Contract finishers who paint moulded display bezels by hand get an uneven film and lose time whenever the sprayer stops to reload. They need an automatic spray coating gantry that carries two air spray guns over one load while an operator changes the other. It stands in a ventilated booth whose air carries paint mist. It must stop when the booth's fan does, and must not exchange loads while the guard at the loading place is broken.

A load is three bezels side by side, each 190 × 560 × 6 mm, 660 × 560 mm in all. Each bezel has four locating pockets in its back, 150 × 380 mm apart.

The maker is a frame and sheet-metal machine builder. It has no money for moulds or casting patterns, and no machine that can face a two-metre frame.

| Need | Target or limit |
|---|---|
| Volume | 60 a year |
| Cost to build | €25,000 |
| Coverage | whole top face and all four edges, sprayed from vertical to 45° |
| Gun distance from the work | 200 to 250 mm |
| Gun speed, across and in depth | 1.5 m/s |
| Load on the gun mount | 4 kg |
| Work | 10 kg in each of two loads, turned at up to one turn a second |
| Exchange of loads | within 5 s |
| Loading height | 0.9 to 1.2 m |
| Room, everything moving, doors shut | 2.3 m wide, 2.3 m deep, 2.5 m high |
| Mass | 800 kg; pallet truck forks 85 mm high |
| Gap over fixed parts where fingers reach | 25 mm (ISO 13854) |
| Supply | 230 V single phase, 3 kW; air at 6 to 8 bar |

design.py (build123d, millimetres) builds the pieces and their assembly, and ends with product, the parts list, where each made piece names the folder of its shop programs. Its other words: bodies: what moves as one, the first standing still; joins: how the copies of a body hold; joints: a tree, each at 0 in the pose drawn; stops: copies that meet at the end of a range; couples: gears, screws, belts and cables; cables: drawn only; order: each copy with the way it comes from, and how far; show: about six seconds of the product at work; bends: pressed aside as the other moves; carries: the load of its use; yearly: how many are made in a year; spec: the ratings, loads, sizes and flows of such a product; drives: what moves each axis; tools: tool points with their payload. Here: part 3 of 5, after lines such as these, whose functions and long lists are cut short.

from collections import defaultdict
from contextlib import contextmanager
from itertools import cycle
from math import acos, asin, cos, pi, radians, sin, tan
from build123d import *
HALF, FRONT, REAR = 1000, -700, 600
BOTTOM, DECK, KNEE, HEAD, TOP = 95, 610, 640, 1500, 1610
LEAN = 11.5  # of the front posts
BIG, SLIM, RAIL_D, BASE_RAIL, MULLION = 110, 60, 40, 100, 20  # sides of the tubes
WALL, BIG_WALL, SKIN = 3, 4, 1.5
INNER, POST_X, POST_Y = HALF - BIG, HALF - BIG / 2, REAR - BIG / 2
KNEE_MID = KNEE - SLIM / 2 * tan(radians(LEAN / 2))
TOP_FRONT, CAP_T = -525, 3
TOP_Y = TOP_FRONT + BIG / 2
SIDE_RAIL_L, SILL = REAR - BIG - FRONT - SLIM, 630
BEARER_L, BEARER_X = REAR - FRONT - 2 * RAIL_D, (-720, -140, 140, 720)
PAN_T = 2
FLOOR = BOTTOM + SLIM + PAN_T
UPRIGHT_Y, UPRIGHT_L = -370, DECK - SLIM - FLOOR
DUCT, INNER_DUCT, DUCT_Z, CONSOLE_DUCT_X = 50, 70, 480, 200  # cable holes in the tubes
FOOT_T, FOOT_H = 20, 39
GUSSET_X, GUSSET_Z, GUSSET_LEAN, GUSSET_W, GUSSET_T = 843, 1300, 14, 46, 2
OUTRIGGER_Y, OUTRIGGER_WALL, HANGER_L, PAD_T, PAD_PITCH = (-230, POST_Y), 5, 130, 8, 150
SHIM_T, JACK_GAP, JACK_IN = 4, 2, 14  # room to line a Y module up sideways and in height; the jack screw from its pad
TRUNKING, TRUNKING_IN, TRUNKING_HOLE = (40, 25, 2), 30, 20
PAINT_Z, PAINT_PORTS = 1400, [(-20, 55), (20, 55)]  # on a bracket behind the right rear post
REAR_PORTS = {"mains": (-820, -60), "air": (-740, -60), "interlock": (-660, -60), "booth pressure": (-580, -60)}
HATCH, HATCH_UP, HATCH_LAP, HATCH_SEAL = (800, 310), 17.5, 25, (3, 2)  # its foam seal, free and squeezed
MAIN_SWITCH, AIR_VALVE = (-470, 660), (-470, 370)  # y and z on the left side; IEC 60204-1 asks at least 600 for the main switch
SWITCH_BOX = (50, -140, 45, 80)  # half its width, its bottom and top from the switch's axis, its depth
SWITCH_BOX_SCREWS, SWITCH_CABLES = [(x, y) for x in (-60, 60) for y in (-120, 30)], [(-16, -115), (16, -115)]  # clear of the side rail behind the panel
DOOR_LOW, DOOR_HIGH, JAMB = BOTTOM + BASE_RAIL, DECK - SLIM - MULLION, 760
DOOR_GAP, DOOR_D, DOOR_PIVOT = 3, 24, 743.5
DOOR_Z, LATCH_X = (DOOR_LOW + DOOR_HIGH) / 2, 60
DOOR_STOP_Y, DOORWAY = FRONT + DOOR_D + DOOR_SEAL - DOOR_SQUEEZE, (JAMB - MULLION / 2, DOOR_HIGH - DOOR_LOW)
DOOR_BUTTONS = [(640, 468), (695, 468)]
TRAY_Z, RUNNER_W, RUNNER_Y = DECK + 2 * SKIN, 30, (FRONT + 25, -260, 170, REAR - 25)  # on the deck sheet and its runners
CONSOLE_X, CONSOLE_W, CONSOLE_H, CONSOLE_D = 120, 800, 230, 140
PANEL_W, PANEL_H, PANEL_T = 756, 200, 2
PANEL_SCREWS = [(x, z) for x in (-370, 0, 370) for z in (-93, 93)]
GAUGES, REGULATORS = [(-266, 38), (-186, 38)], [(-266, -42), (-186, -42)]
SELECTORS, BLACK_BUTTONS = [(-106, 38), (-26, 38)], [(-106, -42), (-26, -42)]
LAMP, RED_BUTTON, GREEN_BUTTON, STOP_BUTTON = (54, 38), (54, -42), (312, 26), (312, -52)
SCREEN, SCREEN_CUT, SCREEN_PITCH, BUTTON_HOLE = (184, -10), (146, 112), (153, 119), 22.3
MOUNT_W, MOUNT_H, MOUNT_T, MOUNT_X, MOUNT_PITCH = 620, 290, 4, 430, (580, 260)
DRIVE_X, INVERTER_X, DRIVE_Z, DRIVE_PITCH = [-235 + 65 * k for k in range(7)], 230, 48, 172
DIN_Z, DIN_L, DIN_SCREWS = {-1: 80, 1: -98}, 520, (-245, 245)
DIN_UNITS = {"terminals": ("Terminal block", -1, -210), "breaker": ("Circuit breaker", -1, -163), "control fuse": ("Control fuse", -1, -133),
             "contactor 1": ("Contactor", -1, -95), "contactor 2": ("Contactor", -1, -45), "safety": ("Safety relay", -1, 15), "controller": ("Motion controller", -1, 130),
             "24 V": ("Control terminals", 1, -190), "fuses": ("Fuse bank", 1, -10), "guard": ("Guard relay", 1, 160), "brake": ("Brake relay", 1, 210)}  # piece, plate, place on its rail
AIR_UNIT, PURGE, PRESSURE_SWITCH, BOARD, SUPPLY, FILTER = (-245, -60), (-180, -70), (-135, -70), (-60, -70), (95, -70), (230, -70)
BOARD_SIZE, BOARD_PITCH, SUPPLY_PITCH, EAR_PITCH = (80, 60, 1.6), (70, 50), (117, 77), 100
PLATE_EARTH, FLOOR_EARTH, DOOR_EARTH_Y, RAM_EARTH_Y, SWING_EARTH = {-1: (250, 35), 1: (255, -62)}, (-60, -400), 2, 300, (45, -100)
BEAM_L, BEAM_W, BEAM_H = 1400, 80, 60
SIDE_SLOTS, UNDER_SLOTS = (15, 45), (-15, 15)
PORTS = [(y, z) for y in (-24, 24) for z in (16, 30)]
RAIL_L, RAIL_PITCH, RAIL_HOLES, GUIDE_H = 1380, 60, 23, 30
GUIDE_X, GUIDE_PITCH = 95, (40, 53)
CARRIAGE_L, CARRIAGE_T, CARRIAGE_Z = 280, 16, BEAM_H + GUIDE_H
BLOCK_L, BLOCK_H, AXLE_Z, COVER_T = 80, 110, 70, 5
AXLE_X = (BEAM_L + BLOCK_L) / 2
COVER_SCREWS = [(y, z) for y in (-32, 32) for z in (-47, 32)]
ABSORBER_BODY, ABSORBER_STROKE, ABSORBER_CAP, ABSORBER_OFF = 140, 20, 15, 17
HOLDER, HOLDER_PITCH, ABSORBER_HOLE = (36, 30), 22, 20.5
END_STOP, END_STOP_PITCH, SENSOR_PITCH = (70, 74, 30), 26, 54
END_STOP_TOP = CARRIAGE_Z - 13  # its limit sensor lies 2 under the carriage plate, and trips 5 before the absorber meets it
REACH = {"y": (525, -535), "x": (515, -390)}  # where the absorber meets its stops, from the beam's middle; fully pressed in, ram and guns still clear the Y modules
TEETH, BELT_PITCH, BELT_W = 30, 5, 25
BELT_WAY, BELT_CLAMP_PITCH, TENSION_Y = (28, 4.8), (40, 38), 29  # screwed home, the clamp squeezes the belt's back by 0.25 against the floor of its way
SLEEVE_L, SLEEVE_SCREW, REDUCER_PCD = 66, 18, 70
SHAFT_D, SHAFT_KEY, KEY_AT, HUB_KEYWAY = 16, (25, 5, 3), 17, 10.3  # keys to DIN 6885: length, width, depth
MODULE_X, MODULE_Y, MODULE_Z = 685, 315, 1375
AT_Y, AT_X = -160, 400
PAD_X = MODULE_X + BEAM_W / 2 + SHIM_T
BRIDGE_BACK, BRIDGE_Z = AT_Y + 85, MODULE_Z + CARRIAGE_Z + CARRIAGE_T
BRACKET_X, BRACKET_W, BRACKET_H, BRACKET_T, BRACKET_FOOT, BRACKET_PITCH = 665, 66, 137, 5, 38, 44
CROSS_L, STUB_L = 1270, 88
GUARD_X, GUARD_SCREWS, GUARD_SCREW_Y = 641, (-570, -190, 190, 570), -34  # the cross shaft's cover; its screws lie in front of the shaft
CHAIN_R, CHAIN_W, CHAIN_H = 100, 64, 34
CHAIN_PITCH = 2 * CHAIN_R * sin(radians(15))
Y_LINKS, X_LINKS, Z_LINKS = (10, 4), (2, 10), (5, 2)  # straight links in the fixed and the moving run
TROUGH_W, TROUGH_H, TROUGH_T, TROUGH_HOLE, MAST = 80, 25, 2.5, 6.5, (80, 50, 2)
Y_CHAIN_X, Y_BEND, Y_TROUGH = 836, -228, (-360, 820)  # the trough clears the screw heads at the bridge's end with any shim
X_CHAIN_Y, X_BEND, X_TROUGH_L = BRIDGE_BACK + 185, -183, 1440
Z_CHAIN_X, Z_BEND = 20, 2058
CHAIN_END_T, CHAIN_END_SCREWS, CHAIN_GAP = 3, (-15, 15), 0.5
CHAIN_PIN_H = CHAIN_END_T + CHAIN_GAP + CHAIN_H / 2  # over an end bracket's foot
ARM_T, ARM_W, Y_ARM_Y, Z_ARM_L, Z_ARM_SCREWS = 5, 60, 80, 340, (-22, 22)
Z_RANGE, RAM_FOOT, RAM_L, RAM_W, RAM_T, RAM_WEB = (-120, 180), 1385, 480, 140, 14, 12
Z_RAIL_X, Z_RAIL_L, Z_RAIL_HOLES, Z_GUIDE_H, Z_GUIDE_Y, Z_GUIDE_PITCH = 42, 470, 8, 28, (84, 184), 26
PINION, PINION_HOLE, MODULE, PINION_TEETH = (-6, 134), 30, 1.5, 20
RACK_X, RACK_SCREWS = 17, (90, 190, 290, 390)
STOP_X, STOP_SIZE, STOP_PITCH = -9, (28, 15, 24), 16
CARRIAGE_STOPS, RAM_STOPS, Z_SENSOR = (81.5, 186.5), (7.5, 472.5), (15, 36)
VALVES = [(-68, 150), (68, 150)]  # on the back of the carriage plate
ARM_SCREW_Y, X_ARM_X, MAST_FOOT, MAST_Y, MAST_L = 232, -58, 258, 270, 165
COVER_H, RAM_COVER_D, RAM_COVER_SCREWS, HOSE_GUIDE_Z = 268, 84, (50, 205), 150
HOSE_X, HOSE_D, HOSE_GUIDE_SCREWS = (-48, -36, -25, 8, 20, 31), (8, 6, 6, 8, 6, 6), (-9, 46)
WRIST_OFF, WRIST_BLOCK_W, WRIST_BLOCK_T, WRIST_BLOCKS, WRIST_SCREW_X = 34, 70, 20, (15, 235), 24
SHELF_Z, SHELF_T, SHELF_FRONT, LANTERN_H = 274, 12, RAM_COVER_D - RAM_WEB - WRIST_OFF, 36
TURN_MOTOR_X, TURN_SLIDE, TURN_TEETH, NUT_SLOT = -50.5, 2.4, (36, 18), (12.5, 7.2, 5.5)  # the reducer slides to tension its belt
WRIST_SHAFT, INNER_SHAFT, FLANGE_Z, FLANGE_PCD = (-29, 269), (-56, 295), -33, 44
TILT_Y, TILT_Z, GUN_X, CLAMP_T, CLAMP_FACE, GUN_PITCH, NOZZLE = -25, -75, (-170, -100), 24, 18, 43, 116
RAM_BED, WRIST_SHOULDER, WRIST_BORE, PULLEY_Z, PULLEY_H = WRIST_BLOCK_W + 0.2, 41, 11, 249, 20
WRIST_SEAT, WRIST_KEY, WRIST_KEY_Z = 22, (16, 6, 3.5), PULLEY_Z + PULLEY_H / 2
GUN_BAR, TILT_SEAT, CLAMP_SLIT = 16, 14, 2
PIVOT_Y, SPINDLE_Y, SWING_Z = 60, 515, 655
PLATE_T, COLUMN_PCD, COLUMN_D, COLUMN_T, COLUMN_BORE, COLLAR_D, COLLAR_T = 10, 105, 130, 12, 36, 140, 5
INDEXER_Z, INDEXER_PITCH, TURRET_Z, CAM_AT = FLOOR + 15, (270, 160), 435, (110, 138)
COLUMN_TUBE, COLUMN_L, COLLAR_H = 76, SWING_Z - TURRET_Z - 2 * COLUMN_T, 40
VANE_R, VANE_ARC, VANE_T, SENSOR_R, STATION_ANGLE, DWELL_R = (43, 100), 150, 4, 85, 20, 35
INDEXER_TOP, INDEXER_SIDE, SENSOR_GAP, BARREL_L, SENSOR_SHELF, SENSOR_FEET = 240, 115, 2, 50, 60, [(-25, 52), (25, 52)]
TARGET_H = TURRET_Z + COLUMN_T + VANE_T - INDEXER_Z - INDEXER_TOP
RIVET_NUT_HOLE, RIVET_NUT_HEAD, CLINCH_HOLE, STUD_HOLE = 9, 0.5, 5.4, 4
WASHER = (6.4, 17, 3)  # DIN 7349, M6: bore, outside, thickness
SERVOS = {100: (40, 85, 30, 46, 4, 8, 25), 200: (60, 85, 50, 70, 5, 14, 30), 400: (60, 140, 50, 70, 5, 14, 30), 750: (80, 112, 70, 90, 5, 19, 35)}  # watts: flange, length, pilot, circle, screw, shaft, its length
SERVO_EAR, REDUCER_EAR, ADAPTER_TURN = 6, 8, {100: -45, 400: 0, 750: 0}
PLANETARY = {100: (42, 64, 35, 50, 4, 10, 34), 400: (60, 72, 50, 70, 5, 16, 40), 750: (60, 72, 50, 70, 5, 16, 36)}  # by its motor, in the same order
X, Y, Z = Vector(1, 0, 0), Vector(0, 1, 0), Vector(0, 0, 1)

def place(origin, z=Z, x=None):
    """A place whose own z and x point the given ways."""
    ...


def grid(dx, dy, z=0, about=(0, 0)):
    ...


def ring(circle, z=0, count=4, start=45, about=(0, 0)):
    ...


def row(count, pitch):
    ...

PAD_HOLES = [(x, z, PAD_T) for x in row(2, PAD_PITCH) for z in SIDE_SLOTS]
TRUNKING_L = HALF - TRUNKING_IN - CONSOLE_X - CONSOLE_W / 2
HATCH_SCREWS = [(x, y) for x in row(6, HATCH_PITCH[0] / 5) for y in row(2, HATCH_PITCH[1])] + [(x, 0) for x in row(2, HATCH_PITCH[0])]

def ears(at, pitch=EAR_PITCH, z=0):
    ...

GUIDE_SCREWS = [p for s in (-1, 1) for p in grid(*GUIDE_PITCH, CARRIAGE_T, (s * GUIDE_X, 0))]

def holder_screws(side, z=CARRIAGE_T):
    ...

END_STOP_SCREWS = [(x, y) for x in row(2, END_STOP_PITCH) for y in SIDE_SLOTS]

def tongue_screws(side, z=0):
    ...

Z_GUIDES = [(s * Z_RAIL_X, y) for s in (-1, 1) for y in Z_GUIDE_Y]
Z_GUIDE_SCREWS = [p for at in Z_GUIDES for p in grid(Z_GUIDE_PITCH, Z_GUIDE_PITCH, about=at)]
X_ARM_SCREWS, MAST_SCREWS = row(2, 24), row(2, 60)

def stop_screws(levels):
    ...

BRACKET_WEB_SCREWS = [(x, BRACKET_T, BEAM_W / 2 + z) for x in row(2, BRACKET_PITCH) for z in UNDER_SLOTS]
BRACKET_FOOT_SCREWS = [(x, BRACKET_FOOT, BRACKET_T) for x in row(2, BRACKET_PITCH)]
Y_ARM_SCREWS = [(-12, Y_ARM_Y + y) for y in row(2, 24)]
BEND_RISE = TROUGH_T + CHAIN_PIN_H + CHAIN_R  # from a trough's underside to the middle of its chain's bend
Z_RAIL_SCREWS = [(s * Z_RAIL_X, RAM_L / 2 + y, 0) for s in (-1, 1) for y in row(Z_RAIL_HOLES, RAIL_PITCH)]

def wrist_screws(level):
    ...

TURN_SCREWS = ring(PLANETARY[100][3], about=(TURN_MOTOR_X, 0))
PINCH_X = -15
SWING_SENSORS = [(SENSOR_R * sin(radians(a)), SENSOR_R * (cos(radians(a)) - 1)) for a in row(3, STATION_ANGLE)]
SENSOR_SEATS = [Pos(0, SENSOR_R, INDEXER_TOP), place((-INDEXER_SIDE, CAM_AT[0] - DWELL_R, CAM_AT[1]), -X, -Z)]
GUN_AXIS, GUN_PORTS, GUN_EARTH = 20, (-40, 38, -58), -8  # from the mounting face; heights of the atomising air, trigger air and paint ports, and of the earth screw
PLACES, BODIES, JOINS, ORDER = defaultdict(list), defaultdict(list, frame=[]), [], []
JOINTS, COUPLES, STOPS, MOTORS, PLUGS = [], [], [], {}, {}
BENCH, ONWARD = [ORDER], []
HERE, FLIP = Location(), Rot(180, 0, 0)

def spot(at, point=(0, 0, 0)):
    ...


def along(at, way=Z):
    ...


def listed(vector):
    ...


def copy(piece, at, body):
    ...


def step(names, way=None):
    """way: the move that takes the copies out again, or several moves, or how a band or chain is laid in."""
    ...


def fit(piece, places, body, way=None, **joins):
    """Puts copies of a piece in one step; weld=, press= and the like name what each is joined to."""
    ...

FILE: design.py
def screws(size, at, points, out, body, sunk=0):
    """Screws whose heads bear at the points of a place and look along out; sunk: how deep the heads lie. On the axes they are set with thread lock."""
    return fit(size, [at * place(p, out) for p in points], body, along(at, out) * (int(size.split("x")[-1]) + sunk + 16))


def level(points, z):
    return [(p[0], p[1], z) for p in points]


@contextmanager
def group(name, way):
    BENCH.append([])
    yield
    steps = BENCH.pop()
    BENCH[-1].append({"group": name, "steps": steps})
    step(["@" + name], way)


@contextmanager
def onward(*moves):
    """For steps deep in the frame: the rest of their way out."""
    ONWARD.extend(moves)
    yield
    ONWARD.clear()


def joint(name, kind, on, moves, at, axis, **more):
    JOINTS.append({"name": name, "type": kind, "on": on, "moves": moves, "at": listed(Vector(at)), "axis": listed(axis), **more})


def follower(body, on, at, drive, between, **how):
    """A shaft that turns about a place's z, geared to another joint."""
    joint(body, "hinge", on, body, at.position, along(at))
    COUPLES.append({"follows": body, "drive": drive, "between": between, **how})


def bearing(number, at, shaft_body, housing_body, way, shaft, housing):
    inner, outer = step([copy(f"Bearing {number} inner ring", at, shaft_body), copy(f"Bearing {number} outer ring", at, housing_body)], way)
    JOINS.extend([[inner, shaft, "press"], [outer, housing, "press"]])


def servo(axis, watts, at, on, hub, screw="Screw M5x16"):
    MOTORS[axis] = step([copy(f"Servo {watts} W stator", at, on), copy(f"Servo {watts} W rotor", at, f"{axis} rotor")], along(at) * -45)
    JOINS.append([MOTORS[axis][1], hub, "clamp"])
    side, length, _, circle = SERVOS[watts][:4]
    screws(screw, at, ring(circle, -SERVO_EAR), -Z, on, length - SERVO_EAR)
    PLUGS[axis] = [on, listed(spot(at, (0, side / 2 + 18, 14 - length))), listed(-along(at, Y))]


def reducer(axis, watts, at, on, output_body):
    name = f"Reducer {watts} W"
    return step([copy(f"{name} housing", at, on), copy(f"{name} input", at, f"{axis} rotor"), copy(f"{name} output", at, output_body)], along(at) * -50)


def motor_on_reducer(axis, watts, at, on, parts, drive, ratio, plug=0, screw="Screw M5x16"):
    servo(axis, watts, at * Pos(0, 0, -PLANETARY[watts][1]) * Rot(0, 0, ADAPTER_TURN[watts] + plug), on, parts[1], screw)
    follower(f"{axis} rotor", on, at, drive, parts[1:], ratio=ratio, unit=True)


def earth_point(name, at, body, screw=None):
    """A ring terminal on bare metal, under a screw or a stud's nut; its wire leaves along x."""
    fit("Earth lug", at, body, along(at) * 20)
    if screw:
        screws(screw, at, [(0, 0, 1)], Z, body)
    else:
        fit("Stop nut M4", at * Pos(0, 0, 1), body, along(at) * 20)
    PLUGS[f"{name} earth"] = [body, listed(spot(at, (6, 0, 2))), listed(-along(at, X))]


PAN = Pos(0, (FRONT + REAR) / 2, FLOOR - PAN_T)
CONSOLE = Pos(CONSOLE_X, TOP_FRONT, TOP)
PANEL = place((CONSOLE_X, TOP_FRONT, TOP + CONSOLE_H / 2), -Y)
BACK = place((0, REAR + SKIN, (DECK + BOTTOM) / 2), -Y)
HATCHWAY = BACK * Pos(0, HATCH_UP)
SWITCHES = [place((-HALF - SKIN, *at), -X, -Y) for at in (MAIN_SWITCH, AIR_VALVE)]
SWITCH_BOX_AT = SWITCHES[0] * Pos(0, 0, RIVET_NUT_HEAD)
SWITCH_AT = SWITCH_BOX_AT * Pos(0, 0, SWITCH_BOX[3])
PAINT_INLET = Pos(POST_X, REAR, PAINT_Z)
TRUNKING_CORNER = Vector(HALF - TRUNKING_IN, TOP_FRONT + TRUNKING_IN, TOP + TRUNKING[1] / 2)
MOUNTS = {s: place((s * MOUNT_X, UPRIGHT_Y - SLIM / 2 - RIVET_NUT_HEAD, DOOR_Z), -Y) for s in (-1, 1)}
SIDES = {s: place((s * MODULE_X, MODULE_Y, MODULE_Z), Z, -Y) for s in (-1, 1)}
BRIDGE = place((0, BRIDGE_BACK, BRIDGE_Z + BEAM_W / 2), -Y)
CARRIAGE = BRIDGE * Pos(AT_X, 0, CARRIAGE_Z)
TRIGGERS = [CARRIAGE * place((*at, 0), -Z) for at in VALVES]
RAM = CARRIAGE * Pos(0, RAM_FOOT - CARRIAGE.position.Z, CARRIAGE_T + Z_GUIDE_H)
WRIST = Pos(spot(RAM, (0, 0, RAM_WEB + WRIST_OFF)))
GUNS = [WRIST * Pos(x, TILT_Y + CLAMP_FACE + GUN_AXIS, TILT_Z) for x in GUN_X]
INDEXER = Pos(0, PIVOT_Y, INDEXER_Z)
GEARMOTOR = INDEXER * place((115, *CAM_AT), X)
PIVOT = Pos(0, PIVOT_Y, SWING_Z)
Y_CHAIN = place((Y_CHAIN_X, Y_BEND, MODULE_Z + BASE_RAIL + BEND_RISE), X, Y)
X_CHAIN = place((X_BEND, X_CHAIN_Y, BRIDGE_Z + BRACKET_H + BEND_RISE), -Y)
Z_CHAIN = place((AT_X + Z_CHAIN_X, RAM.position.Y - RAM_COVER_D + CHAIN_PIN_H + CHAIN_R, Z_BEND), -X, -Z)
RANGES = {"y": [MODULE_Y - AT_Y - end for end in REACH["y"]], "x": [end - AT_X for end in REACH["x"][::-1]], "z": list(Z_RANGE)}
BY_HATCH = Y * 900


def build_frame():
    """MIG-welded tube skeleton; the deck sheet is welded to it all round, the other skins are stitch-welded and their seams sealed before coating."""
    def weld(piece, at, way, *others):
        return fit(piece, at, "frame", way * 150, weld=sum(others, []))

    across = lambda y, z: place((-INNER, y, z), X)
    front_y, rear_y = FRONT + RAIL_D / 2, REAR - RAIL_D / 2
    base = fit("Base rail", across(front_y, BOTTOM + BASE_RAIL / 2), "frame")
    bearers = [weld("Bearer", place((x, FRONT + RAIL_D, BOTTOM + SLIM / 2), Y), Z, base) for x in BEARER_X]
    rear_base = weld("Base rail", across(rear_y, BOTTOM + BASE_RAIL / 2), Y, *bearers)
    legs, posts, sills, slopes = {}, {}, {}, {}
    for s in (-1, 1):
        legs[s] = weld("Front leg", place((s * POST_X, FRONT + SLIM / 2, BOTTOM), Z, Y), X * s, base)
        posts[s] = weld("Rear post", place((s * POST_X, POST_Y, BOTTOM), Z, X * s), X * s, rear_base)
        for z in (BOTTOM + SLIM / 2, SILL - SLIM / 2):
            sills[s] = weld("Side rail", place((s * POST_X, FRONT + SLIM, z), Y), X * s, legs[s], posts[s])
        for y, leg in ((FRONT + SLIM / 2, legs[s]), (POST_Y, posts[s])):
            weld("Foot plate", Pos(s * POST_X, y, BOTTOM - FOOT_T), X * s, leg)
    with group("floor", Z * 150):
        pan = fit("Floor pan", PAN, "frame", weld=sum(bearers, []))
        fit("Earth stud", PAN * Pos(*FLOOR_EARTH), "frame", Z * -20, press=pan)
    weld("Indexer plate", Pos(0, PIVOT_Y, FLOOR), Z, pan)
    uprights = [weld("Upright", Pos(x, UPRIGHT_Y, FLOOR), Z, pan) for x in BEARER_X]
    mullions = [weld("Mullion", Pos(s * (JAMB + MULLION / 2), front_y, DOOR_LOW), Z, base) for s in (-1, 0, 1)]
    header = weld("Door header", across(front_y, DOOR_HIGH + MULLION / 2), -Y, *mullions, *legs.values())
    for s in (-1, 1):
        weld("Door stop", place((s * (JAMB + MULLION / 2) / 2, DOOR_STOP_Y + PAN_T, DOOR_Z), -Y), -Y, base, header, mullions[1], mullions[1 + s])
    deck = weld("Deck rail", across(front_y, DECK - SLIM / 2), -Y, header, *legs.values())
    rear_deck = weld("Deck rail", across(rear_y, DECK - SLIM / 2), Y, *posts.values())
    joists = [weld("Bearer", place((x, FRONT + RAIL_D, DECK - SLIM / 2), Y), Z, deck, rear_deck, upright) for x, upright in zip(BEARER_X, uprights)]
    collar = weld("Pivot collar", Pos(0, PIVOT_Y, DECK), Z, weld("Collar plate", Pos(0, PIVOT_Y, DECK - COLLAR_T), Z, *joists[1:3]))
    roof = weld("Deck sheet", Pos(0, 0, DECK), Z, deck, rear_deck, collar, *sills.values())
    weld("Tray runner", [Pos(0, y, DECK + SKIN) for y in RUNNER_Y], Z, roof)
    weld("Paint bracket", PAINT_INLET, Y, posts[1])
    lean = radians(LEAN)
    for s in (-1, 1):
        weld("Filler panel", place((s * (INNER + JAMB + MULLION) / 2, FRONT + 6, DOOR_Z), -Y), -Y, legs[s], mullions[1 + s])
        slopes[s] = weld("Front post", place((s * POST_X, FRONT + SLIM / 2, KNEE_MID), (0, sin(lean), cos(lean)), Vector(0, cos(lean), -sin(lean))), Z, legs[s])
    front_beam = weld("Front top beam", place((-POST_X, TOP_Y, HEAD + BIG / 2), X), Z, *slopes.values())
    for s, hand in ((-1, "Left"), (1, "Right")):
        beam = weld(f"{hand} top beam", place((s * POST_X, TOP_Y, HEAD + BIG / 2), Y, X * -s), Z, front_beam, posts[s])
        weld("Beam cap", place((s * POST_X, REAR - CAP_T, HEAD + BIG / 2), Y), Y, beam)
        hanger = weld("Hanger", Pos(s * (INNER + SLIM / 2), OUTRIGGER_Y[0], HEAD - HANGER_L), -Z, beam)
        for y, root in zip(OUTRIGGER_Y, (hanger, posts[s])):
            arm = weld("Outrigger", place((s * INNER, y, MODULE_Z + BASE_RAIL / 2), X * -s, Y * -s), X * -s, root)
            pad = weld("Module pad", place((s * PAD_X, y, MODULE_Z), X * s, Y * s), X * -s, arm)
            weld("Module ledge", place((s * (PAD_X - JACK_IN), y, MODULE_Z - JACK_GAP), Z, Y * -s), X * -s, pad)
        weld("Rear gusset", place((s * INNER, POST_Y, MODULE_Z), Y * s, X * -s), -Z, arm, posts[s])
        a = radians(GUSSET_LEAN)
        weld(f"{hand} gusset", place((s * GUSSET_X, TOP_FRONT + SLIM / 2, GUSSET_Z), (-s * sin(a), 0, cos(a)), Vector(s * cos(a), 0, sin(a))), -Z, front_beam, slopes[s])
        weld("Side panel" if s > 0 else "Switch side panel", place((s * (HALF + SKIN / 2) - SKIN / 2, 0, 0), X), X * s, legs[s], slopes[s], posts[s], beam, sills[s])
    with group("back", Y * 150):
        back = fit("Rear panel", BACK, "frame", weld=rear_base + rear_deck + posts[-1] + posts[1])
        fit("Clinch nut M4", [HATCHWAY * Pos(*p, SKIN) for p in HATCH_SCREWS], "frame", Y * -20, press=back)
    with group("console", Z * 150):
        shell = fit("Console shell", CONSOLE, "frame", weld=front_beam)
        fit("Clinch nut M4", [PANEL * place(p, -Z) for p in level(PANEL_SCREWS, -SKIN)], "frame", Y * 20, press=shell)
        weld("Console back", PANEL * Pos(0, 0, -CONSOLE_D), Y, shell)
        for s in (-1, 1):
            end = weld("Console duct end" if s > 0 else "Console end", CONSOLE * place((s * (CONSOLE_W / 2 - SKIN), CONSOLE_D / 2, 0), X * s, Y * s), X * s, shell)
    first = weld("Top trunking", place(TRUNKING_CORNER - X * TRUNKING_L, X, -Y), X, front_beam, end)
    weld("Top trunking", place(TRUNKING_CORNER + Y * TRUNKING_L, -Y, X), Z, beam, first)
    for k, (x, y) in enumerate((s * POST_X, y) for s in (-1, 1) for y in (FRONT + SLIM / 2, POST_Y)):
        with group(f"foot {k + 1}", Z * -70):
            fit("Levelling foot", Pos(x, y, 0), "frame")
            fit("Nut M16", Pos(x, y, BOTTOM - FOOT_T - 14.8), "frame", Z * 90)

def build_indexer():
    cam = INDEXER * place((0, *CAM_AT), X)
    parts = step([copy("Indexer housing", INDEXER, "frame"), copy("Indexer cam", cam, "cam"), copy("Indexer turret", INDEXER, "swing beam")], [Z * 50, BY_HATCH])
    for s in (-1, 1):
        with onward(X * s * 200, Z * 50, BY_HATCH):
            screws("Screw M10x30", INDEXER, [p for p in grid(*INDEXER_PITCH, 18) if s * p[0] > 0], Z, "frame")
    MOTORS["swing"] = step([copy("Gear motor case", GEARMOTOR, "frame"), copy("Gear motor output", GEARMOTOR, "cam")], [X * 120, BY_HATCH])
    with onward(X * 200, BY_HATCH):
        screws("Screw M8x25", GEARMOTOR, grid(130, 130, 13), Z, "frame")
    joint("swing", "hinge", "frame", "swing beam", PIVOT.position, Z, range=[0, 180])
    follower("cam", "frame", cam, "swing", parts[1:], ratio=1.5, unit=True)
    fit("Collar seal", Pos(0, PIVOT_Y, DECK + COLLAR_H - 6), "frame", Z * 30, glue=["Pivot collar-1"])
    foot = Pos(0, PIVOT_Y, TURRET_Z)
    with group("column", Z * 250):
        lower = fit("Column flange", foot, "swing beam")
        column = fit("Column tube", foot * Pos(0, 0, COLUMN_T), "swing beam", Z * 20, weld=lower)
        fit("Column flange", PIVOT * FLIP, "swing beam", Z * 20, weld=column)
    fit("Swing vane", foot * Pos(0, 0, COLUMN_T), "swing beam", [Z * 12, X * -250, BY_HATCH])
    for s, size, z in ((-1, "Screw M8x30", COLUMN_T + VANE_T), (1, "Screw M8x25", COLUMN_T)):
        with onward(X * s * 300, BY_HATCH):
            screws(size, foot, [p for p in ring(COLUMN_PCD, z, 6, 0) if s * p[0] > 0], Z, "swing beam")
    for seat, names in zip(SENSOR_SEATS, (("station 1", "overtravel", "station 2"), (None, "dwell", None))):
        at, used = INDEXER * seat, {name: Pos(*p) for name, p in zip(names, SWING_SENSORS) if name}
        with group(f"{names[1]} bracket", [along(at) * 5, Y * -100, X * -150, BY_HATCH] if "dwell" in used else [Z * 5, BY_HATCH]):
            fit("Sensor bracket", at, "frame")
            for name, hole in used.items():
                fit("Overtravel sensor" if name == "overtravel" else "Swing sensor", at * hole * Pos(0, 0, TARGET_H + SENSOR_GAP), "frame", along(at) * 40)
                PLUGS[name] = ["frame", listed(spot(at * hole, (0, 0, TARGET_H + SENSOR_GAP + BARREL_L))), listed(-along(at))]
            for z, s in ((SENSOR_SHELF - 4, -1), (SENSOR_SHELF + CAP_T, 1)):
                fit("Lock nut M12", [at * hole * Pos(0, 0, z) for hole in used.values()], "frame", along(at) * s * 35)
        with onward(*[X * -120] * ("dwell" in used), BY_HATCH):
            screws("Screw M5x10", at, level(SENSOR_FEET, CAP_T), Z, "frame")


def build_cabinet():
    """The cabinet is shut to the booth and kept above its pressure by clean air. Its 7.5 m2 of steel shed 300 W at a rise of 7 K."""
    out = Y * -60
    for k, x in enumerate(BEARER_X):
        fit("Rivet nut M6", [place((x, UPRIGHT_Y - SLIM / 2, DOOR_Z + z), -Y) for z in row(2, MOUNT_PITCH[1])], "frame", out, crimp=[f"Upright-{k + 1}"])
    with onward(Z * 150, Y * -400):
        earth_point("frame", PAN * place((*FLOOR_EARTH, PAN_T), Z, -X), "frame")
    for s, piece in ((-1, "Blind grommet"), (1, "Duct grommet")):  # the open one is packed with duct sealant once the cables are in
        fit(piece, place((s * INNER, POST_Y, DUCT_Z), X * -s), "frame", [X * -s * 560, BY_HATCH])
    fit("Duct grommet", place((INNER, POST_Y, HEAD + BIG / 2), -X), "frame", [X * -80, Y * -200, Z * 400])
    fit("Duct grommet", Pos(CONSOLE_DUCT_X, TOP_Y, TOP), "frame", [Z * 60, Y * -200])  # packed with sealant too, like the console's hose opening
    for piece, nut, ports in (("Mains gland", "Lock nut M20", ["mains"]), ("Air bulkhead", "Lock nut M14", ["air", "booth pressure"]), ("Interlock socket", "Lock nut M14", ["interlock"])):
        fit(piece, [BACK * Pos(*REAR_PORTS[p]) * FLIP for p in ports], "frame", -out)
        fit(nut, [BACK * Pos(*REAR_PORTS[p], SKIN) for p in ports], "frame", [out, X * 500, BY_HATCH])
    fit("Paint bulkhead", [PAINT_INLET * Pos(*p) * FLIP for p in PAINT_PORTS], "frame", Z * -40)
    fit("Lock nut M14", [PAINT_INLET * Pos(*p, CAP_T) for p in PAINT_PORTS], "frame", Z * 40)
    wall, valve = SWITCHES
    fit("Rivet nut M6", [wall * Pos(*p) for p in SWITCH_BOX_SCREWS], "frame", X * -60, crimp=["Switch side panel-1"])
    fit("Mains gland", [wall * Pos(*p, -SKIN) * FLIP for p in SWITCH_CABLES], "frame", [X * 40, Z * -150, X * 400, Y * -400])
    fit("Lock nut M20", [wall * Pos(*p) for p in SWITCH_CABLES], "frame", X * -40)
    with group("main switch", X * -150):
        fit("Switch box", SWITCH_BOX_AT, "frame")
        step([copy(piece, SWITCH_AT, "frame") for piece in ("Main switch", "Main switch handle")], X * -40)
        fit("Main switch contacts", SWITCH_AT * Pos(0, 0, -SKIN), "frame", X * 120)
    screws("Screw M6x12", SWITCH_BOX_AT, level(SWITCH_BOX_SCREWS, SKIN), Z, "frame")
    fit("Air shut-off valve", valve, "frame", [X * 400, Y * -400])
    fit("Lock nut M22", valve, "frame", X * -40)
    for s, name in ((1, "drive"), (-1, "control")):
        at = MOUNTS[s]
        with group(f"{name} panel", Y * -400):
            plate = fit(f"{name.capitalize()} mounting plate", at, "frame")
            if s > 0:
                units, pitch = [*[("Servo driver", (x, DRIVE_Z)) for x in DRIVE_X], ("Inverter", (INVERTER_X, DRIVE_Z))], DRIVE_PITCH
            else:
                units, pitch = [("Air filter regulator", AIR_UNIT), ("Purge valve", PURGE), ("Pressure switch", PRESSURE_SWITCH), ("Mains filter", FILTER)], EAR_PITCH
                fit("Standoff M3", [at * Pos(p) for p in grid(*BOARD_PITCH, about=BOARD)], "frame", -out, press=plate)
                fit("Power supply", at * Pos(*SUPPLY, MOUNT_T), "frame", out)
                screws("Screw M3x8", at, grid(*SUPPLY_PITCH, about=SUPPLY), -Z, "frame")
                fit("Valve board", at * Pos(*BOARD, 10), "frame", out)
                screws("Screw M3x6", at, grid(*BOARD_PITCH, 10 + BOARD_SIZE[2], BOARD), Z, "frame")
            step([copy(piece, at * Pos(*p, MOUNT_T), "frame") for piece, p in units], out)
            rail = fit("Mounting rail", at * Pos(0, DIN_Z[s], MOUNT_T), "frame", out)
            screws("Button screw M4x6", at, [ear for _, p in units for ear in ears(p, pitch, MOUNT_T + 2)] + [(x, DIN_Z[s], MOUNT_T + 1) for x in DIN_SCREWS], Z, "frame")
            earth_point(f"{name} plate", at * Pos(*PLATE_EARTH[s], MOUNT_T), "frame", "Button screw M4x6")
            for piece, side, x in DIN_UNITS.values():
                if side == s:
                    fit(piece, at * Pos(x, DIN_Z[s], MOUNT_T), "frame", out, snap=rail)
        screws("Screw M6x16", at, grid(*MOUNT_PITCH, MOUNT_T), Z, "frame")


def buttons(piece, face, points, t, body):
    fit(piece, [face * Pos(*p) for p in points], body, along(face) * 30)
    fit({"Selector switch": "Selector contacts", "Emergency stop button": "Emergency stop contacts"}.get(piece, "Button contacts"), [face * Pos(*p, -t) for p in points], body, along(face) * -30)


def build_doors():
    for s, side in ((-1, "left"), (1, "right")):
        door, latch, face = f"{side} door", f"{side} latch", place((0, FRONT, 0), -Y)
        hinge, lock = Pos(s * DOOR_PIVOT, FRONT + DOOR_D / 2, 0), face * Pos(s * LATCH_X, DOOR_Z)
        seats, stud = [hinge * Pos(0, 0, DOOR_LOW), hinge * Pos(0, 0, DOOR_HIGH) * FLIP], hinge * place((s * DOOR_D / 2, DOOR_EARTH_Y, DOOR_Z), X * -s, -Z)
        fit("Door seal", PLACES["Door stop"][s > 0] * Pos(0, 0, PAN_T), "frame", Y * -60, glue=[f"Door stop-{1 + (s > 0)}"])
        for at, rail in zip(seats, ("Base rail-1", "Door header-1")):
            fit("Rivet nut M6", at, "frame", [along(at) * 20, Y * -100], crimp=[rail])
        fit("Door washer", seats[0] * Pos(0, 0, RIVET_NUT_HEAD), "frame", Z * 20)
        with group(door, Y * -120):
            leaf = fit(door.capitalize(), hinge * Pos(0, 0, DOOR_Z), door)
            fit("Earth stud", stud, door, X * s * 20, press=leaf)
            earth_point(door, stud * Pos(0, 0, SKIN), door)
            step([copy("Latch housing", lock, door), copy("Latch handle", lock, latch)], Y * -60)
            fit("Lock nut M22", lock * Pos(0, 0, -SKIN) * FLIP, door, Y * 60)
            if s > 0:
                buttons("Black button", face, DOOR_BUTTONS, SKIN, door)
        for at in seats:
            fit("Door pivot", at * Pos(0, 0, RIVET_NUT_HEAD), "frame", [along(at) * 60, X * -s * 15, Y * 100, X * s * 75, Y * 500, X * -s * 460, BY_HATCH])
        cam = fit("Latch cam", lock * Rot(0, 0, 90 + 90 * s), latch, [Y * 450, X * s * 300, BY_HATCH])
        joint(latch, "hinge", door, latch, lock.position, Y * -s, range=[0, 90])
        joint(door, "hinge", "frame", door, spot(hinge, (0, 0, DOOR_Z)), Z * s, range=[0, 112], after={latch: 90}, holds_by=[*cam, "Mullion-2"])
    with group("hatch", Y * 40):
        hatch = fit("Service hatch", HATCHWAY * Pos(0, 0, -HATCH_SEAL[1] - PAN_T), "frame")
        fit("Hatch seal", HATCHWAY * Pos(0, 0, -HATCH_SEAL[1]), "frame", Y * -20, glue=hatch)
    screws("Button screw M4x8", HATCHWAY, level(HATCH_SCREWS, -HATCH_SEAL[1] - PAN_T), -Z, "frame")


def build_console():
    face = PANEL * Pos(0, 0, PANEL_T)
    with group("console front", Y * -100):
        fit("Console panel", PANEL, "frame")
        for p in GAUGES:
            step([copy("Gauge case", face * Pos(*p), "frame"), copy("Gauge dial", face * Pos(*p, 2), "frame")], Y * -60)
        fit("Gauge ring", [PANEL * Pos(*p) * FLIP for p in GAUGES], "frame", Y * 60)
        fit("Air regulator", [face * Pos(*p) for p in REGULATORS], "frame", Y * 60)
        fit("Regulator nut", [face * Pos(*p) for p in REGULATORS], "frame", Y * -60)
        for piece, points in (("Selector switch", SELECTORS), ("Black button", BLACK_BUTTONS), ("Red button", [RED_BUTTON]), ("Green button", [GREEN_BUTTON]), ("Emergency stop button", [STOP_BUTTON])):
            buttons(piece, face, points, PANEL_T, "frame")
        fit("Signal lamp", face * Pos(*LAMP), "frame", Y * -60)
        fit("Lock nut M22", PANEL * Pos(*LAMP) * FLIP, "frame", Y * 60)
        screen = step([copy(piece, face * Pos(*SCREEN), "frame") for piece in ("Touch panel", "Touch glass")], Y * -60)
        JOINS.append([*screen, "glue"])
        screws("Screw M3x6", PANEL, grid(*SCREEN_PITCH, about=SCREEN), -Z, "frame")
    screws("Button screw M4x6", face, level(PANEL_SCREWS, 0), Z, "frame")


def build_module(name, at, on, moves, travel, plate, nuts, side):
    """A belt module with its carriage; side: where its shock absorber and end stops lie."""
    u, v, w, axis, drive, idle = along(at, X), along(at, Y), along(at), name[0], f"{name[0]} pulley", f"{name} idler"
    ends = [at * Rot(0, 0, a) * Pos(AXLE_X, 0, AXLE_Z) for a in (0, 180)]
    axles = [end * place((0, 0, 0), Y, Z) for end in ends]
    beside = lambda x: at * place((x, side * BEAM_W / 2, 0), Y * side, X * -side)
    stop_x = [end + s * (ABSORBER_BODY / 2 + ABSORBER_STROKE + ABSORBER_CAP + END_STOP[0] / 2) for end, s in zip(REACH[axis], (1, -1))]
    carriage = at * Pos(travel, 0, CARRIAGE_Z)
    fit("Module beam", at, on)
    fit("Slot nut M6", nuts + [beside(x) * Pos(*p) for x in stop_x for p in END_STOP_SCREWS], on, u * (BEAM_L + 20))
    fit("Rail 20", at * Pos(0, 0, BEAM_H), on, w * 30)
    screws("Screw M5x16", at, [(x, 0, BEAM_H + 9) for x in row(RAIL_HOLES, RAIL_PITCH)], Z, on)
    fit("Guide block 20", [at * Pos(travel + s * GUIDE_X, 0, BEAM_H) for s in (-1, 1)], moves, u * 500)
    with group(f"{name} drive end", u * 30):
        housing = fit("Drive block", ends[0], on)
        pulley = fit("Drive pulley", axles[0], drive, u * 80)
        sleeve = fit("Pulley sleeve", axles[0], drive, v * 90, press=pulley)  # its bore closes under the pulley, and is reamed through to 16 H7 again
        for axle in (axles[0], axles[0] * FLIP):
            bearing(6005, axle * Pos(0, 0, SLEEVE_L / 2 - 12), drive, on, along(axle) * 30, *sleeve, *housing)
            fit("Circlip 47", axle * Pos(0, 0, SLEEVE_L / 2 + 0.05), on, along(axle) * 20, snap=housing)
        if name != "y right":  # closes the side that no shaft enters
            fit("Bore cap", ends[0] * place((0, 0.5 - BEAM_W / 2, 0), -Y), on, v * -20, press=housing)
    with group(f"{name} idler end", u * -30):
        fit("Idler block", ends[1], on)
        idler = step([copy("Idler pulley", axles[1], idle), copy("Idler core", axles[1], on)], u * -80)
        fit("Idler axle", ends[1] * place((0, 0, 0), Y), on, v * 90)
        screws("Screw M5x40", ends[1], [(BLOCK_L / 2 - 6, s * TENSION_Y, 0) for s in (-1, 1)], X, on)
    for end in ends:
        screws("Screw M6x80", end, [(BLOCK_L / 2 - 12, y, z - AXLE_Z) for y, z in PORTS], X, on)
    belt = fit("Module belt", at * Pos(0, 0, AXLE_Z), on, "threaded")
    clamp = fit("Belt clamp", carriage, moves, [w * -3, v * 80])  # both ends of the belt are laid in its teeth, in full view
    with group(f"{name} carriage", w * 80):
        fit(plate, carriage, moves)
        fit("Absorber holder", beside(travel), moves, w * -30)
        screws("Screw M6x20", carriage, holder_screws(side, 8), Z, moves)
        middle = beside(travel) * place((0, SIDE_SLOTS[1], ABSORBER_OFF), X)
        absorber = fit("Shock absorber", middle, moves, u * 260)
        for face in (middle, middle * FLIP):
            fit("Absorber nut", face * Pos(0, 0, HOLDER[0] / 2), moves, along(face) * 130)
    screws("Screw M6x16", carriage, level(GUIDE_SCREWS, 8), Z, moves)
    screws("Screw M5x16", carriage, grid(*BELT_CLAMP_PITCH, CARRIAGE_T - 7), Z, moves)
    end_cover(ends[1], on)
    forward = 1 if name == "x" else -1
    for k, (x, s, end) in enumerate(zip(stop_x, (1, -1), RANGES[axis][::-forward])):
        stop = fit("End stop", beside(x), on, v * side * 30)
        screws("Screw M6x30", beside(x), level(END_STOP_SCREWS, END_STOP[2] - 8), Z, on)
        STOPS.append({"joint": axis, "at": end, "between": absorber + stop})
        if name != "y left":
            limit_switch(f"{axis} limit {k + 1}", at * place((x + s * SENSOR_PITCH / 2, side * (BEAM_W + END_STOP[2]) / 2, END_STOP_TOP), Z, Y * s), on)
    follower(idle, on, at * place((-AXLE_X, 0, AXLE_Z), -Y), drive, [idler[0], *pulley], belt=belt[0])
    if name != "y left":
        follower(drive, on, at * place((AXLE_X, 0, AXLE_Z), -Y), axis, pulley + clamp, belt=belt[0], ratio=-forward * 360 / (TEETH * BELT_PITCH))


def end_cover(end, body):
    cover = end * place((BLOCK_L / 2, 0, 0), X)
    fit("End cover", cover, body, along(cover) * 20)
    screws("Screw M5x12", cover, level(COVER_SCREWS, COVER_T), Z, body)


def lock_shafts(module, on, pulley, sides):
    """Set screws hold the keyed shafts in a module's sleeve; then its drive end is closed."""
    end = module * Pos(AXLE_X, 0, AXLE_Z)
    fit("Set screw M4x6", [end * place((13.98, s * SLEEVE_SCREW, 0), X) for s in sides], pulley, along(end, X) * 60)
    end_cover(end, on)


def limit_switch(name, at, body, piece="Limit sensor"):
    fit(piece, at, body, along(at) * 20)
    screws("Screw M6x12", at, [(0, 0, 4.5)], Z, body)
    PLUGS[name] = [body, listed(spot(at, (0, -10, 5.5))), listed(along(at, Y))]


def module_drive(axis, module, on, plug):
    at = module * place((AXLE_X, BEAM_W / 2, AXLE_Z), -Y, Z)
    parts = reducer(axis, 750, at, on, f"{axis} pulley")
    screws("Screw M5x16", at, ring(REDUCER_PCD, -REDUCER_EAR), -Z, on, PLANETARY[750][1] - REDUCER_EAR)
    motor_on_reducer(axis, 750, at, on, parts, f"{axis} pulley", 5, plug)


def build_y_axis():
    """The right module is the datum; the left one is levelled on its jack screws and shimmed parallel to it."""
    for s, name, plate in ((-1, "y left", "Left Y carriage plate"), (1, "y right", "Y carriage plate")):
        seats = [place((s * (MODULE_X + BEAM_W / 2), y, MODULE_Z), X * s, Y * s) for y in OUTRIGGER_Y]
        shaft = SIDES[s] * place((AXLE_X, -2 * s, AXLE_Z), Y * -s, Z)

        def keyed(piece, way):
            with group(f"{name} shaft", way):
                bar = fit(piece, shaft, "y pulley")
                fit("Key 5x25", shaft * place((5, 0, KEY_AT), X, Z), "y pulley", Z * 15)
            return bar

        screws("Set screw M6x12", HERE, [(s * (PAD_X - JACK_IN), y, MODULE_Z - 12) for y in OUTRIGGER_Y], -Z, "frame")
        with group(f"{name} module", [Z * 3, Y * 70, Z * 400]):
            build_module(name, SIDES[s], "frame", "bridge", MODULE_Y - AT_Y, plate, [seat * Pos(p) for seat in seats for p in level(PAD_HOLES, 0)], -s)
        fit("Module shim", seats, "frame", Z * 120)
        for seat in seats:
            fit("Washer M6", [seat * Pos(p) for p in level(PAD_HOLES, SHIM_T + PAD_T)], "frame", along(seat) * 20)
            screws("Screw M6x22", seat, level(PAD_HOLES, SHIM_T + PAD_T + WASHER[2]), Z, "frame")
        if s < 0:
            coupling = fit("Shaft coupling", shaft * Pos(0, 0, CROSS_L + 4), "y pulley", X * 60, clamp=keyed("Cross shaft", [X * 60, Y * -200]))
    to_front = [Z * -300, X * -400, Y * -700]
    JOINS.append([*coupling, *keyed("Stub shaft", [X * 135, *to_front]), "clamp"])  # through the right sleeve, once both rails are true
    with onward(*to_front):
        module_drive("y", SIDES[1], "frame", 0)
    lock_shafts(SIDES[-1], "frame", "y pulley", [1])
    lock_shafts(SIDES[1], "frame", "y pulley", [-1, 1])
    guard = Pos(0, MODULE_Y - AXLE_X, HEAD)
    fit("Shaft guard", guard, "frame", [Z * -150, Y * -700])
    screws("Button screw M4x8", guard, [(x, GUARD_SCREW_Y, -SKIN) for x in GUARD_SCREWS], -Z, "frame")
    joint("y", "slide", "frame", "bridge", (MODULE_X, AT_Y, MODULE_Z + CARRIAGE_Z), Y, range=RANGES["y"])


def build_wrist():
    front, bar = WRIST * Rot(0, 0, -90), WRIST * place((0, TILT_Y, TILT_Z), -X, Z)
    for z, turn in zip(WRIST_BLOCKS, (Rot(0, 180, 0), HERE)):
        at = WRIST * Pos(0, 0, z) * turn
        housing = fit("Wrist bearing block", at, "ram", Y * -30)
        bearing(6005, at * Pos(0, 0, WRIST_BLOCK_T / 2 - 12), "wrist", "ram", along(at) * 20, "Wrist shaft-1", *housing)
    screws("Screw M5x16", RAM, level([p for y in WRIST_BLOCKS for p in wrist_screws(y)], 5.5), -Z, "ram")
    with group("wrist shaft", Z * -300):
        shaft = fit("Wrist shaft", front, "wrist")
        fit("Wrist flange", WRIST * Pos(0, 0, FLANGE_Z), "wrist", Z * -20, weld=shaft)  # TIG
        fit("Circlip 25", WRIST * Pos(0, 0, WRIST_BLOCKS[0] - WRIST_BLOCK_T / 2 - 1.25), "wrist", Z * 280, snap=shaft)
        worm = step([copy("Tilt worm housing", WRIST, "wrist"), copy("Tilt worm", WRIST, "tilt rotor"), copy("Tilt worm wheel", bar, "guns")], Z * -20)
        screws("Screw M4x16", WRIST, ring(FLANGE_PCD, FLANGE_Z + 8), Z, "wrist")
    fit("Circlip 25", WRIST * Pos(0, 0, WRIST_BLOCKS[1] + WRIST_BLOCK_T / 2 + 0.05), "wrist", Z * 40, snap=shaft)
    fit("Key 6x16", front * place((WRIST_SEAT / 2 - WRIST_KEY[2], 0, WRIST_KEY_Z), X, Z), "wrist", Y * -15)
    wheel = fit("Turn pulley", front * Pos(0, 0, PULLEY_Z), "wrist", Z * 40)
    screws("Set screw M4x6", front, [(0, 16.99, WRIST_KEY_Z)], Y, "wrist", 12)
    belt = fit("Turn belt", WRIST * Pos(0, 0, PULLEY_Z + 2.5), "ram", "wound")  # laid slack over the large pulley; the small one, which has no flanges, is lowered into it
    with group("motor shelf", [Z * 40, Y * -100]):
        fit("Motor shelf", WRIST * Pos(0, 0, SHELF_Z), "ram")
        gear = WRIST * place((TURN_MOTOR_X, 0, SHELF_Z + SHELF_T), -Z, -Y)
        parts = reducer("turn", 100, gear, "ram", "turn pulley")
        fit("Stop nut M4", [WRIST * place(p, -Z) for p in level(TURN_SCREWS, SHELF_Z + NUT_SLOT[2])], "ram", Z * -20)
        screws("Screw M4x20", WRIST, level(TURN_SCREWS, SHELF_Z + SHELF_T + REDUCER_EAR), Z, "ram", PLANETARY[100][1] - REDUCER_EAR)
        small = WRIST * Pos(TURN_MOTOR_X, 0, PULLEY_Z) * Rot(0, 0, -90)
        pinion = fit("Turn motor pulley", small, "turn pulley", Z * -30)
        screws("Set screw M4x6", small, [(0, 10.99, PULLEY_H / 2)], Y, "turn pulley")
        motor_on_reducer("turn", 100, gear, "ram", parts, "turn pulley", -25, screw="Screw M4x16")
    screws("Screw M5x16", RAM, level(wrist_screws(SHELF_Z + SHELF_T / 2), 5.5), -Z, "ram")
    inner = fit("Inner shaft", WRIST, "tilt rotor", Z * 360)
    coupling = fit("Motor coupling", WRIST * Pos(0, 0, INNER_SHAFT[1] + 1) * Rot(0, 0, 70), "tilt rotor", Z * 40, clamp=inner)
    fit("Motor lantern", WRIST * Pos(0, 0, SHELF_Z + SHELF_T), "ram", Z * 60)
    servo("tilt", 100, WRIST * place((0, 0, SHELF_Z + SHELF_T + LANTERN_H), -Z, Y), "ram", *coupling, "Screw M4x50")
    with group("gun bar", X * -70):
        rod_ = fit("Gun bar", bar, "guns")
        fit("Key 5x25", bar * place((TILT_SEAT / 2 - SHAFT_KEY[2], 0, 0), X, Z), "guns", Z * 15)
    fit("Circlip 14", bar * Pos(0, 0, -24.05), "guns", X * 20, snap=rod_)
    for k, gun in list(enumerate(GUNS))[::-1]:
        clamp = gun * place((0, -CLAMP_FACE - GUN_AXIS, 0), -X)
        with group(f"gun {k + 1}", X * -130):
            step([copy(piece, gun, "guns") for piece in ("Spray gun", "Air cap", "Needle knob")])
            fit("Gun clamp", clamp, "guns", Y * -20, clamp=rod_)
            screws("Screw M5x16", clamp, [(CLAMP_FACE - 8, y, 0) for y in row(2, GUN_PITCH)], -X, "guns")
            for z, d in zip(GUN_PORTS, HOSE_D):
                fit(f"Hose fitting {d}", gun * place((0, -GUN_AXIS, z), -Y), "guns", Y * -20)
            earth_point(f"gun {k + 1}", gun * place((0, GUN_AXIS, GUN_EARTH), Y), "guns", "Button screw M4x8")
        screws("Screw M5x25", clamp, [(PINCH_X, -14, 0)], -Y, "guns")
    # Unturned, and tilted 45 degrees at most, the guns clear the gantry over the whole of X, Y and Z. In other poses of the wrist the controller keeps Z at or under +90 (bridge),
    # Z at or under +20 while Y is under +100 (shaft guard), and X at or under +100; with Z over +40, or the wrist turned past 90 degrees or tilted past 50,
    # it keeps X between -730 and -40 (Y modules and their carriages). In any pose it keeps Z at or under +100 while Y is under 0 (hoses at the shaft guard); the ranges are given without these limits
    joint("turn", "hinge", "ram", "wrist", WRIST.position, Z, range=[-135, 135])
    joint("tilt", "hinge", "wrist", "guns", bar.position, X, range=[-90, 90])
    follower("turn pulley", "ram", small, "turn", pinion + wheel, belt=belt[0], ratio=2)
    follower("tilt rotor", "wrist", WRIST * Pos(0, 0, TILT_Z), "tilt", worm[1:], ratio=30, unit=True)


def build_ram():
    back, upright = RAM * Rot(0, 180, 0), Rot(0, 0, 90)
    fit("Ram", RAM, "ram")
    build_wrist()
    fit("Rail 15", [back * Pos(s * Z_RAIL_X, RAM_L / 2) * upright for s in (-1, 1)], "ram", Y * 30)
    screws("Screw M4x16", RAM, level(Z_RAIL_SCREWS, -9.7), -Z, "ram")
    fit("Gear rack", RAM, "ram", Y * 30)
    screws("Screw M4x16", RAM, [(RACK_X, y, -9) for y in RACK_SCREWS], -Z, "ram")
    fit("Z stop", [back * Pos(-STOP_X, y) for y in RAM_STOPS], "ram", Y * 30)
    screws("Screw M4x16", RAM, level(stop_screws(RAM_STOPS), -9), -Z, "ram")
    for k, (y, s) in enumerate(zip(RAM_STOPS, (1, -1))):
        buffer = fit("Rubber buffer", back * place((-STOP_X, y + s * STOP_SIZE[1] / 2, 15), Y * s), "ram", Z * 20 * s)
        STOPS.append({"joint": "z", "at": Z_RANGE[1 - k], "between": [*buffer, f"Z stop-{k + 1}"]})
    fit("Guide block 15", [CARRIAGE * Pos(*p, CARRIAGE_T + Z_GUIDE_H) * Rot(0, 180, 0) * upright for p in Z_GUIDES], "carriage", Z * 320)
    cover, arm = Pos(RAM.position), RAM * Pos(Z_CHAIN_X, SHELF_Z + SHELF_T / 2, RAM_COVER_D)
    fit("Z chain arm", arm, "ram", Y * -20)
    screws("Screw M5x12", arm, [(x, 0, ARM_T) for x in Z_ARM_SCREWS], Z, "ram")
    earth_point("ram", RAM * place((RAM_W / 2, RAM_EARTH_Y, RAM_T / 2), X), "ram", "Button screw M4x8")
    with group("ram cover", Y * -100):
        sheet = fit("Ram cover", cover, "ram")
        fit("Clinch nut M4", [cover * place((x, SKIN - RAM_COVER_D, HOSE_GUIDE_Z), Y) for x in HOSE_GUIDE_SCREWS], "ram", Y * 20, press=sheet)
        fit("Hose guide", cover * Pos(0, -RAM_COVER_D, HOSE_GUIDE_Z), "ram", Y * -20)
        screws("Screw M4x16", cover, [(x, -RAM_COVER_D - 11.5, HOSE_GUIDE_Z) for x in HOSE_GUIDE_SCREWS], -Y, "ram")
    for s in (-1, 1):
        screws("Button screw M4x8", RAM, [(s * (RAM_W / 2 + SKIN), y, RAM_T / 2) for y in RAM_COVER_SCREWS], X * s, "ram")
    joint("z", "slide", "carriage", "ram", spot(CARRIAGE, (Z_RAIL_X, PINION[1], CARRIAGE_T)), Z, range=RANGES["z"])


def build_bridge():
    brackets = [Pos(s * BRACKET_X, BRIDGE_BACK, BRIDGE_Z) for s in (-1, 1)]
    plates = {s: SIDES[s] * Pos(MODULE_Y - AT_Y, 0, CARRIAGE_Z) for s in (-1, 1)}
    nuts = [at * place((x, 0, z), Y) for at in brackets for x, _, z in BRACKET_WEB_SCREWS]
    nuts += [at * place(p, -Z, Y) for s, at in plates.items() for p in tongue_screws(-s, CARRIAGE_T)]
    fit("Bridge bracket", brackets, "bridge", Z * 50)
    for at in brackets:
        screws("Screw M6x14", at, BRACKET_FOOT_SCREWS, Z, "bridge")
    with group("bridge module", Z * 700):
        build_module("x", BRIDGE, "bridge", "carriage", AT_X, "X carriage plate", nuts, 1)
        module_drive("x", BRIDGE, "bridge", 90)
        lock_shafts(BRIDGE, "bridge", "x pulley", [1])
        fit("Z stop", [CARRIAGE * Pos(STOP_X, y, CARRIAGE_T) for y in CARRIAGE_STOPS], "carriage", Y * -30)
        screws("Screw M4x16", CARRIAGE, level(stop_screws(CARRIAGE_STOPS), CARRIAGE_T + 9), Z, "carriage")
        limit_switch("z home", CARRIAGE * Pos(*Z_SENSOR, CARRIAGE_T), "carriage", "Home sensor")
        gear = CARRIAGE * Pos(*PINION)
        parts = reducer("z", 400, gear, "carriage", "z pinion")
        screws("Screw M5x16", gear, ring(REDUCER_PCD, CARRIAGE_T - 7), Z, "carriage")
        pinion = fit("Pinion", gear * Pos(0, 0, CARRIAGE_T + 2), "z pinion", Y * -40)
        fit("Set screw M4x6", gear * place((-13.99, 0, CARRIAGE_T + 7), -X), "z pinion", X * -20)
        with group("ram and wrist", Y * -60):
            build_ram()
        screws("Screw M4x16", CARRIAGE, level(Z_GUIDE_SCREWS, 4.5), -Z, "carriage", CARRIAGE_Z)
        follower("z pinion", "carriage", gear, "z", [*pinion, "Gear rack-1"], ratio=360 / (pi * MODULE * PINION_TEETH))
        motor_on_reducer("z", 400, gear, "carriage", parts, "z pinion", 10, -90)
        fit("Trigger valve", TRIGGERS, "carriage", Y * 30)
        screws("Button screw M4x8", CARRIAGE, [p for at in VALVES for p in ears(at, z=-2)], -Z, "carriage")
        arm, mast = (Pos(spot(CARRIAGE, (x, ARM_SCREW_Y, 0))) for x in (X_ARM_X, Z_CHAIN_X))
        fit("X chain arm", arm, "carriage", Y * 30)
        with group("chain mast", Y * 30):
            bracket = fit("Mast bracket", mast, "carriage")
            fit("Chain mast", mast * Pos(0, CARRIAGE_Z, MAST_FOOT - ARM_SCREW_Y), "carriage", Z * 30, weld=bracket)
        for at, xs in ((arm, X_ARM_SCREWS), (mast, MAST_SCREWS)):
            screws("Screw M6x14", at, [(x, ARM_T, 0) for x in xs], Y, "carriage")
    for at in brackets:
        screws("Screw M6x12", at, BRACKET_WEB_SCREWS, Y, "bridge")
    for s, at in plates.items():
        screws("Screw M6x25", at, tongue_screws(-s), -Z, "bridge")
    joint("x", "slide", "bridge", "carriage", CARRIAGE.position, X, range=RANGES["x"])
    fit("Y chain arm", brackets[1] * Pos(0, 0, BRACKET_H), "bridge", Z * 50)
    screws("Screw M5x10", brackets[1], level(Y_ARM_SCREWS, BRACKET_H + ARM_T), Z, "bridge")

def build_chains():
    fit("Y trough", place((Y_CHAIN_X, 0, MODULE_Z + BASE_RAIL), Z, Y), "frame", Y * 1000)
    screws("Button screw M5x8", HERE, [(Y_CHAIN_X, y, MODULE_Z + BASE_RAIL + TROUGH_T) for y in OUTRIGGER_Y], Z, "frame")
    fit("X trough", Pos(0, X_CHAIN_Y, BRIDGE_Z + BRACKET_H), "bridge", Y * 100)
    screws("Button screw M5x8", HERE, [(s * BRACKET_X, X_CHAIN_Y, BRIDGE_Z + BRACKET_H + TROUGH_T) for s in (-1, 1)], Z, "bridge")
    for axis, at, links, on, moves, way in (("y", Y_CHAIN, Y_LINKS, "frame", "bridge", Y), ("x", X_CHAIN, X_LINKS, "bridge", "carriage", X), ("z", Z_CHAIN, Z_LINKS, "carriage", "ram", Z)):
        body, upright = f"{axis} chain", axis == "z"
        fixed = at * place((links[0] * CHAIN_PITCH, -CHAIN_R, 0), Y) * Pos(0, 0, -CHAIN_PIN_H)
        moving = at * place((links[1] * CHAIN_PITCH, CHAIN_R, 0), -Y if upright else Y) * Pos(0, 0, -CHAIN_PIN_H)
        heads = [(0, y, CHAIN_END_T) for y in CHAIN_END_SCREWS]
        with group(f"{body} fixed end", [along(fixed) * 10, Z * 200] if upright else Z * 40):
            fit("Chain end", fixed, on)
            screws("Countersunk screw M4x12", fixed, heads, Z, on)
        fit("Stop nut M4", [fixed * place(p, -Z) for p in level(heads, -MAST[2] if upright else -TROUGH_T)], on, along(fixed) * -20)
        puller = fit("Chain end", moving, moves, Z * 80)
        screws("Countersunk screw M4x8", moving, heads, Z, moves)
        chain = fit(f"{axis.upper()} cable chain", at, body, "threaded")
        joint(body, "slide", on, body, spot(at, (0, -CHAIN_R, 0)), way, range=[v / 2 for v in RANGES[axis]])
        COUPLES.append({"follows": body, "drive": axis, "ratio": 0.5, "between": chain + puller})
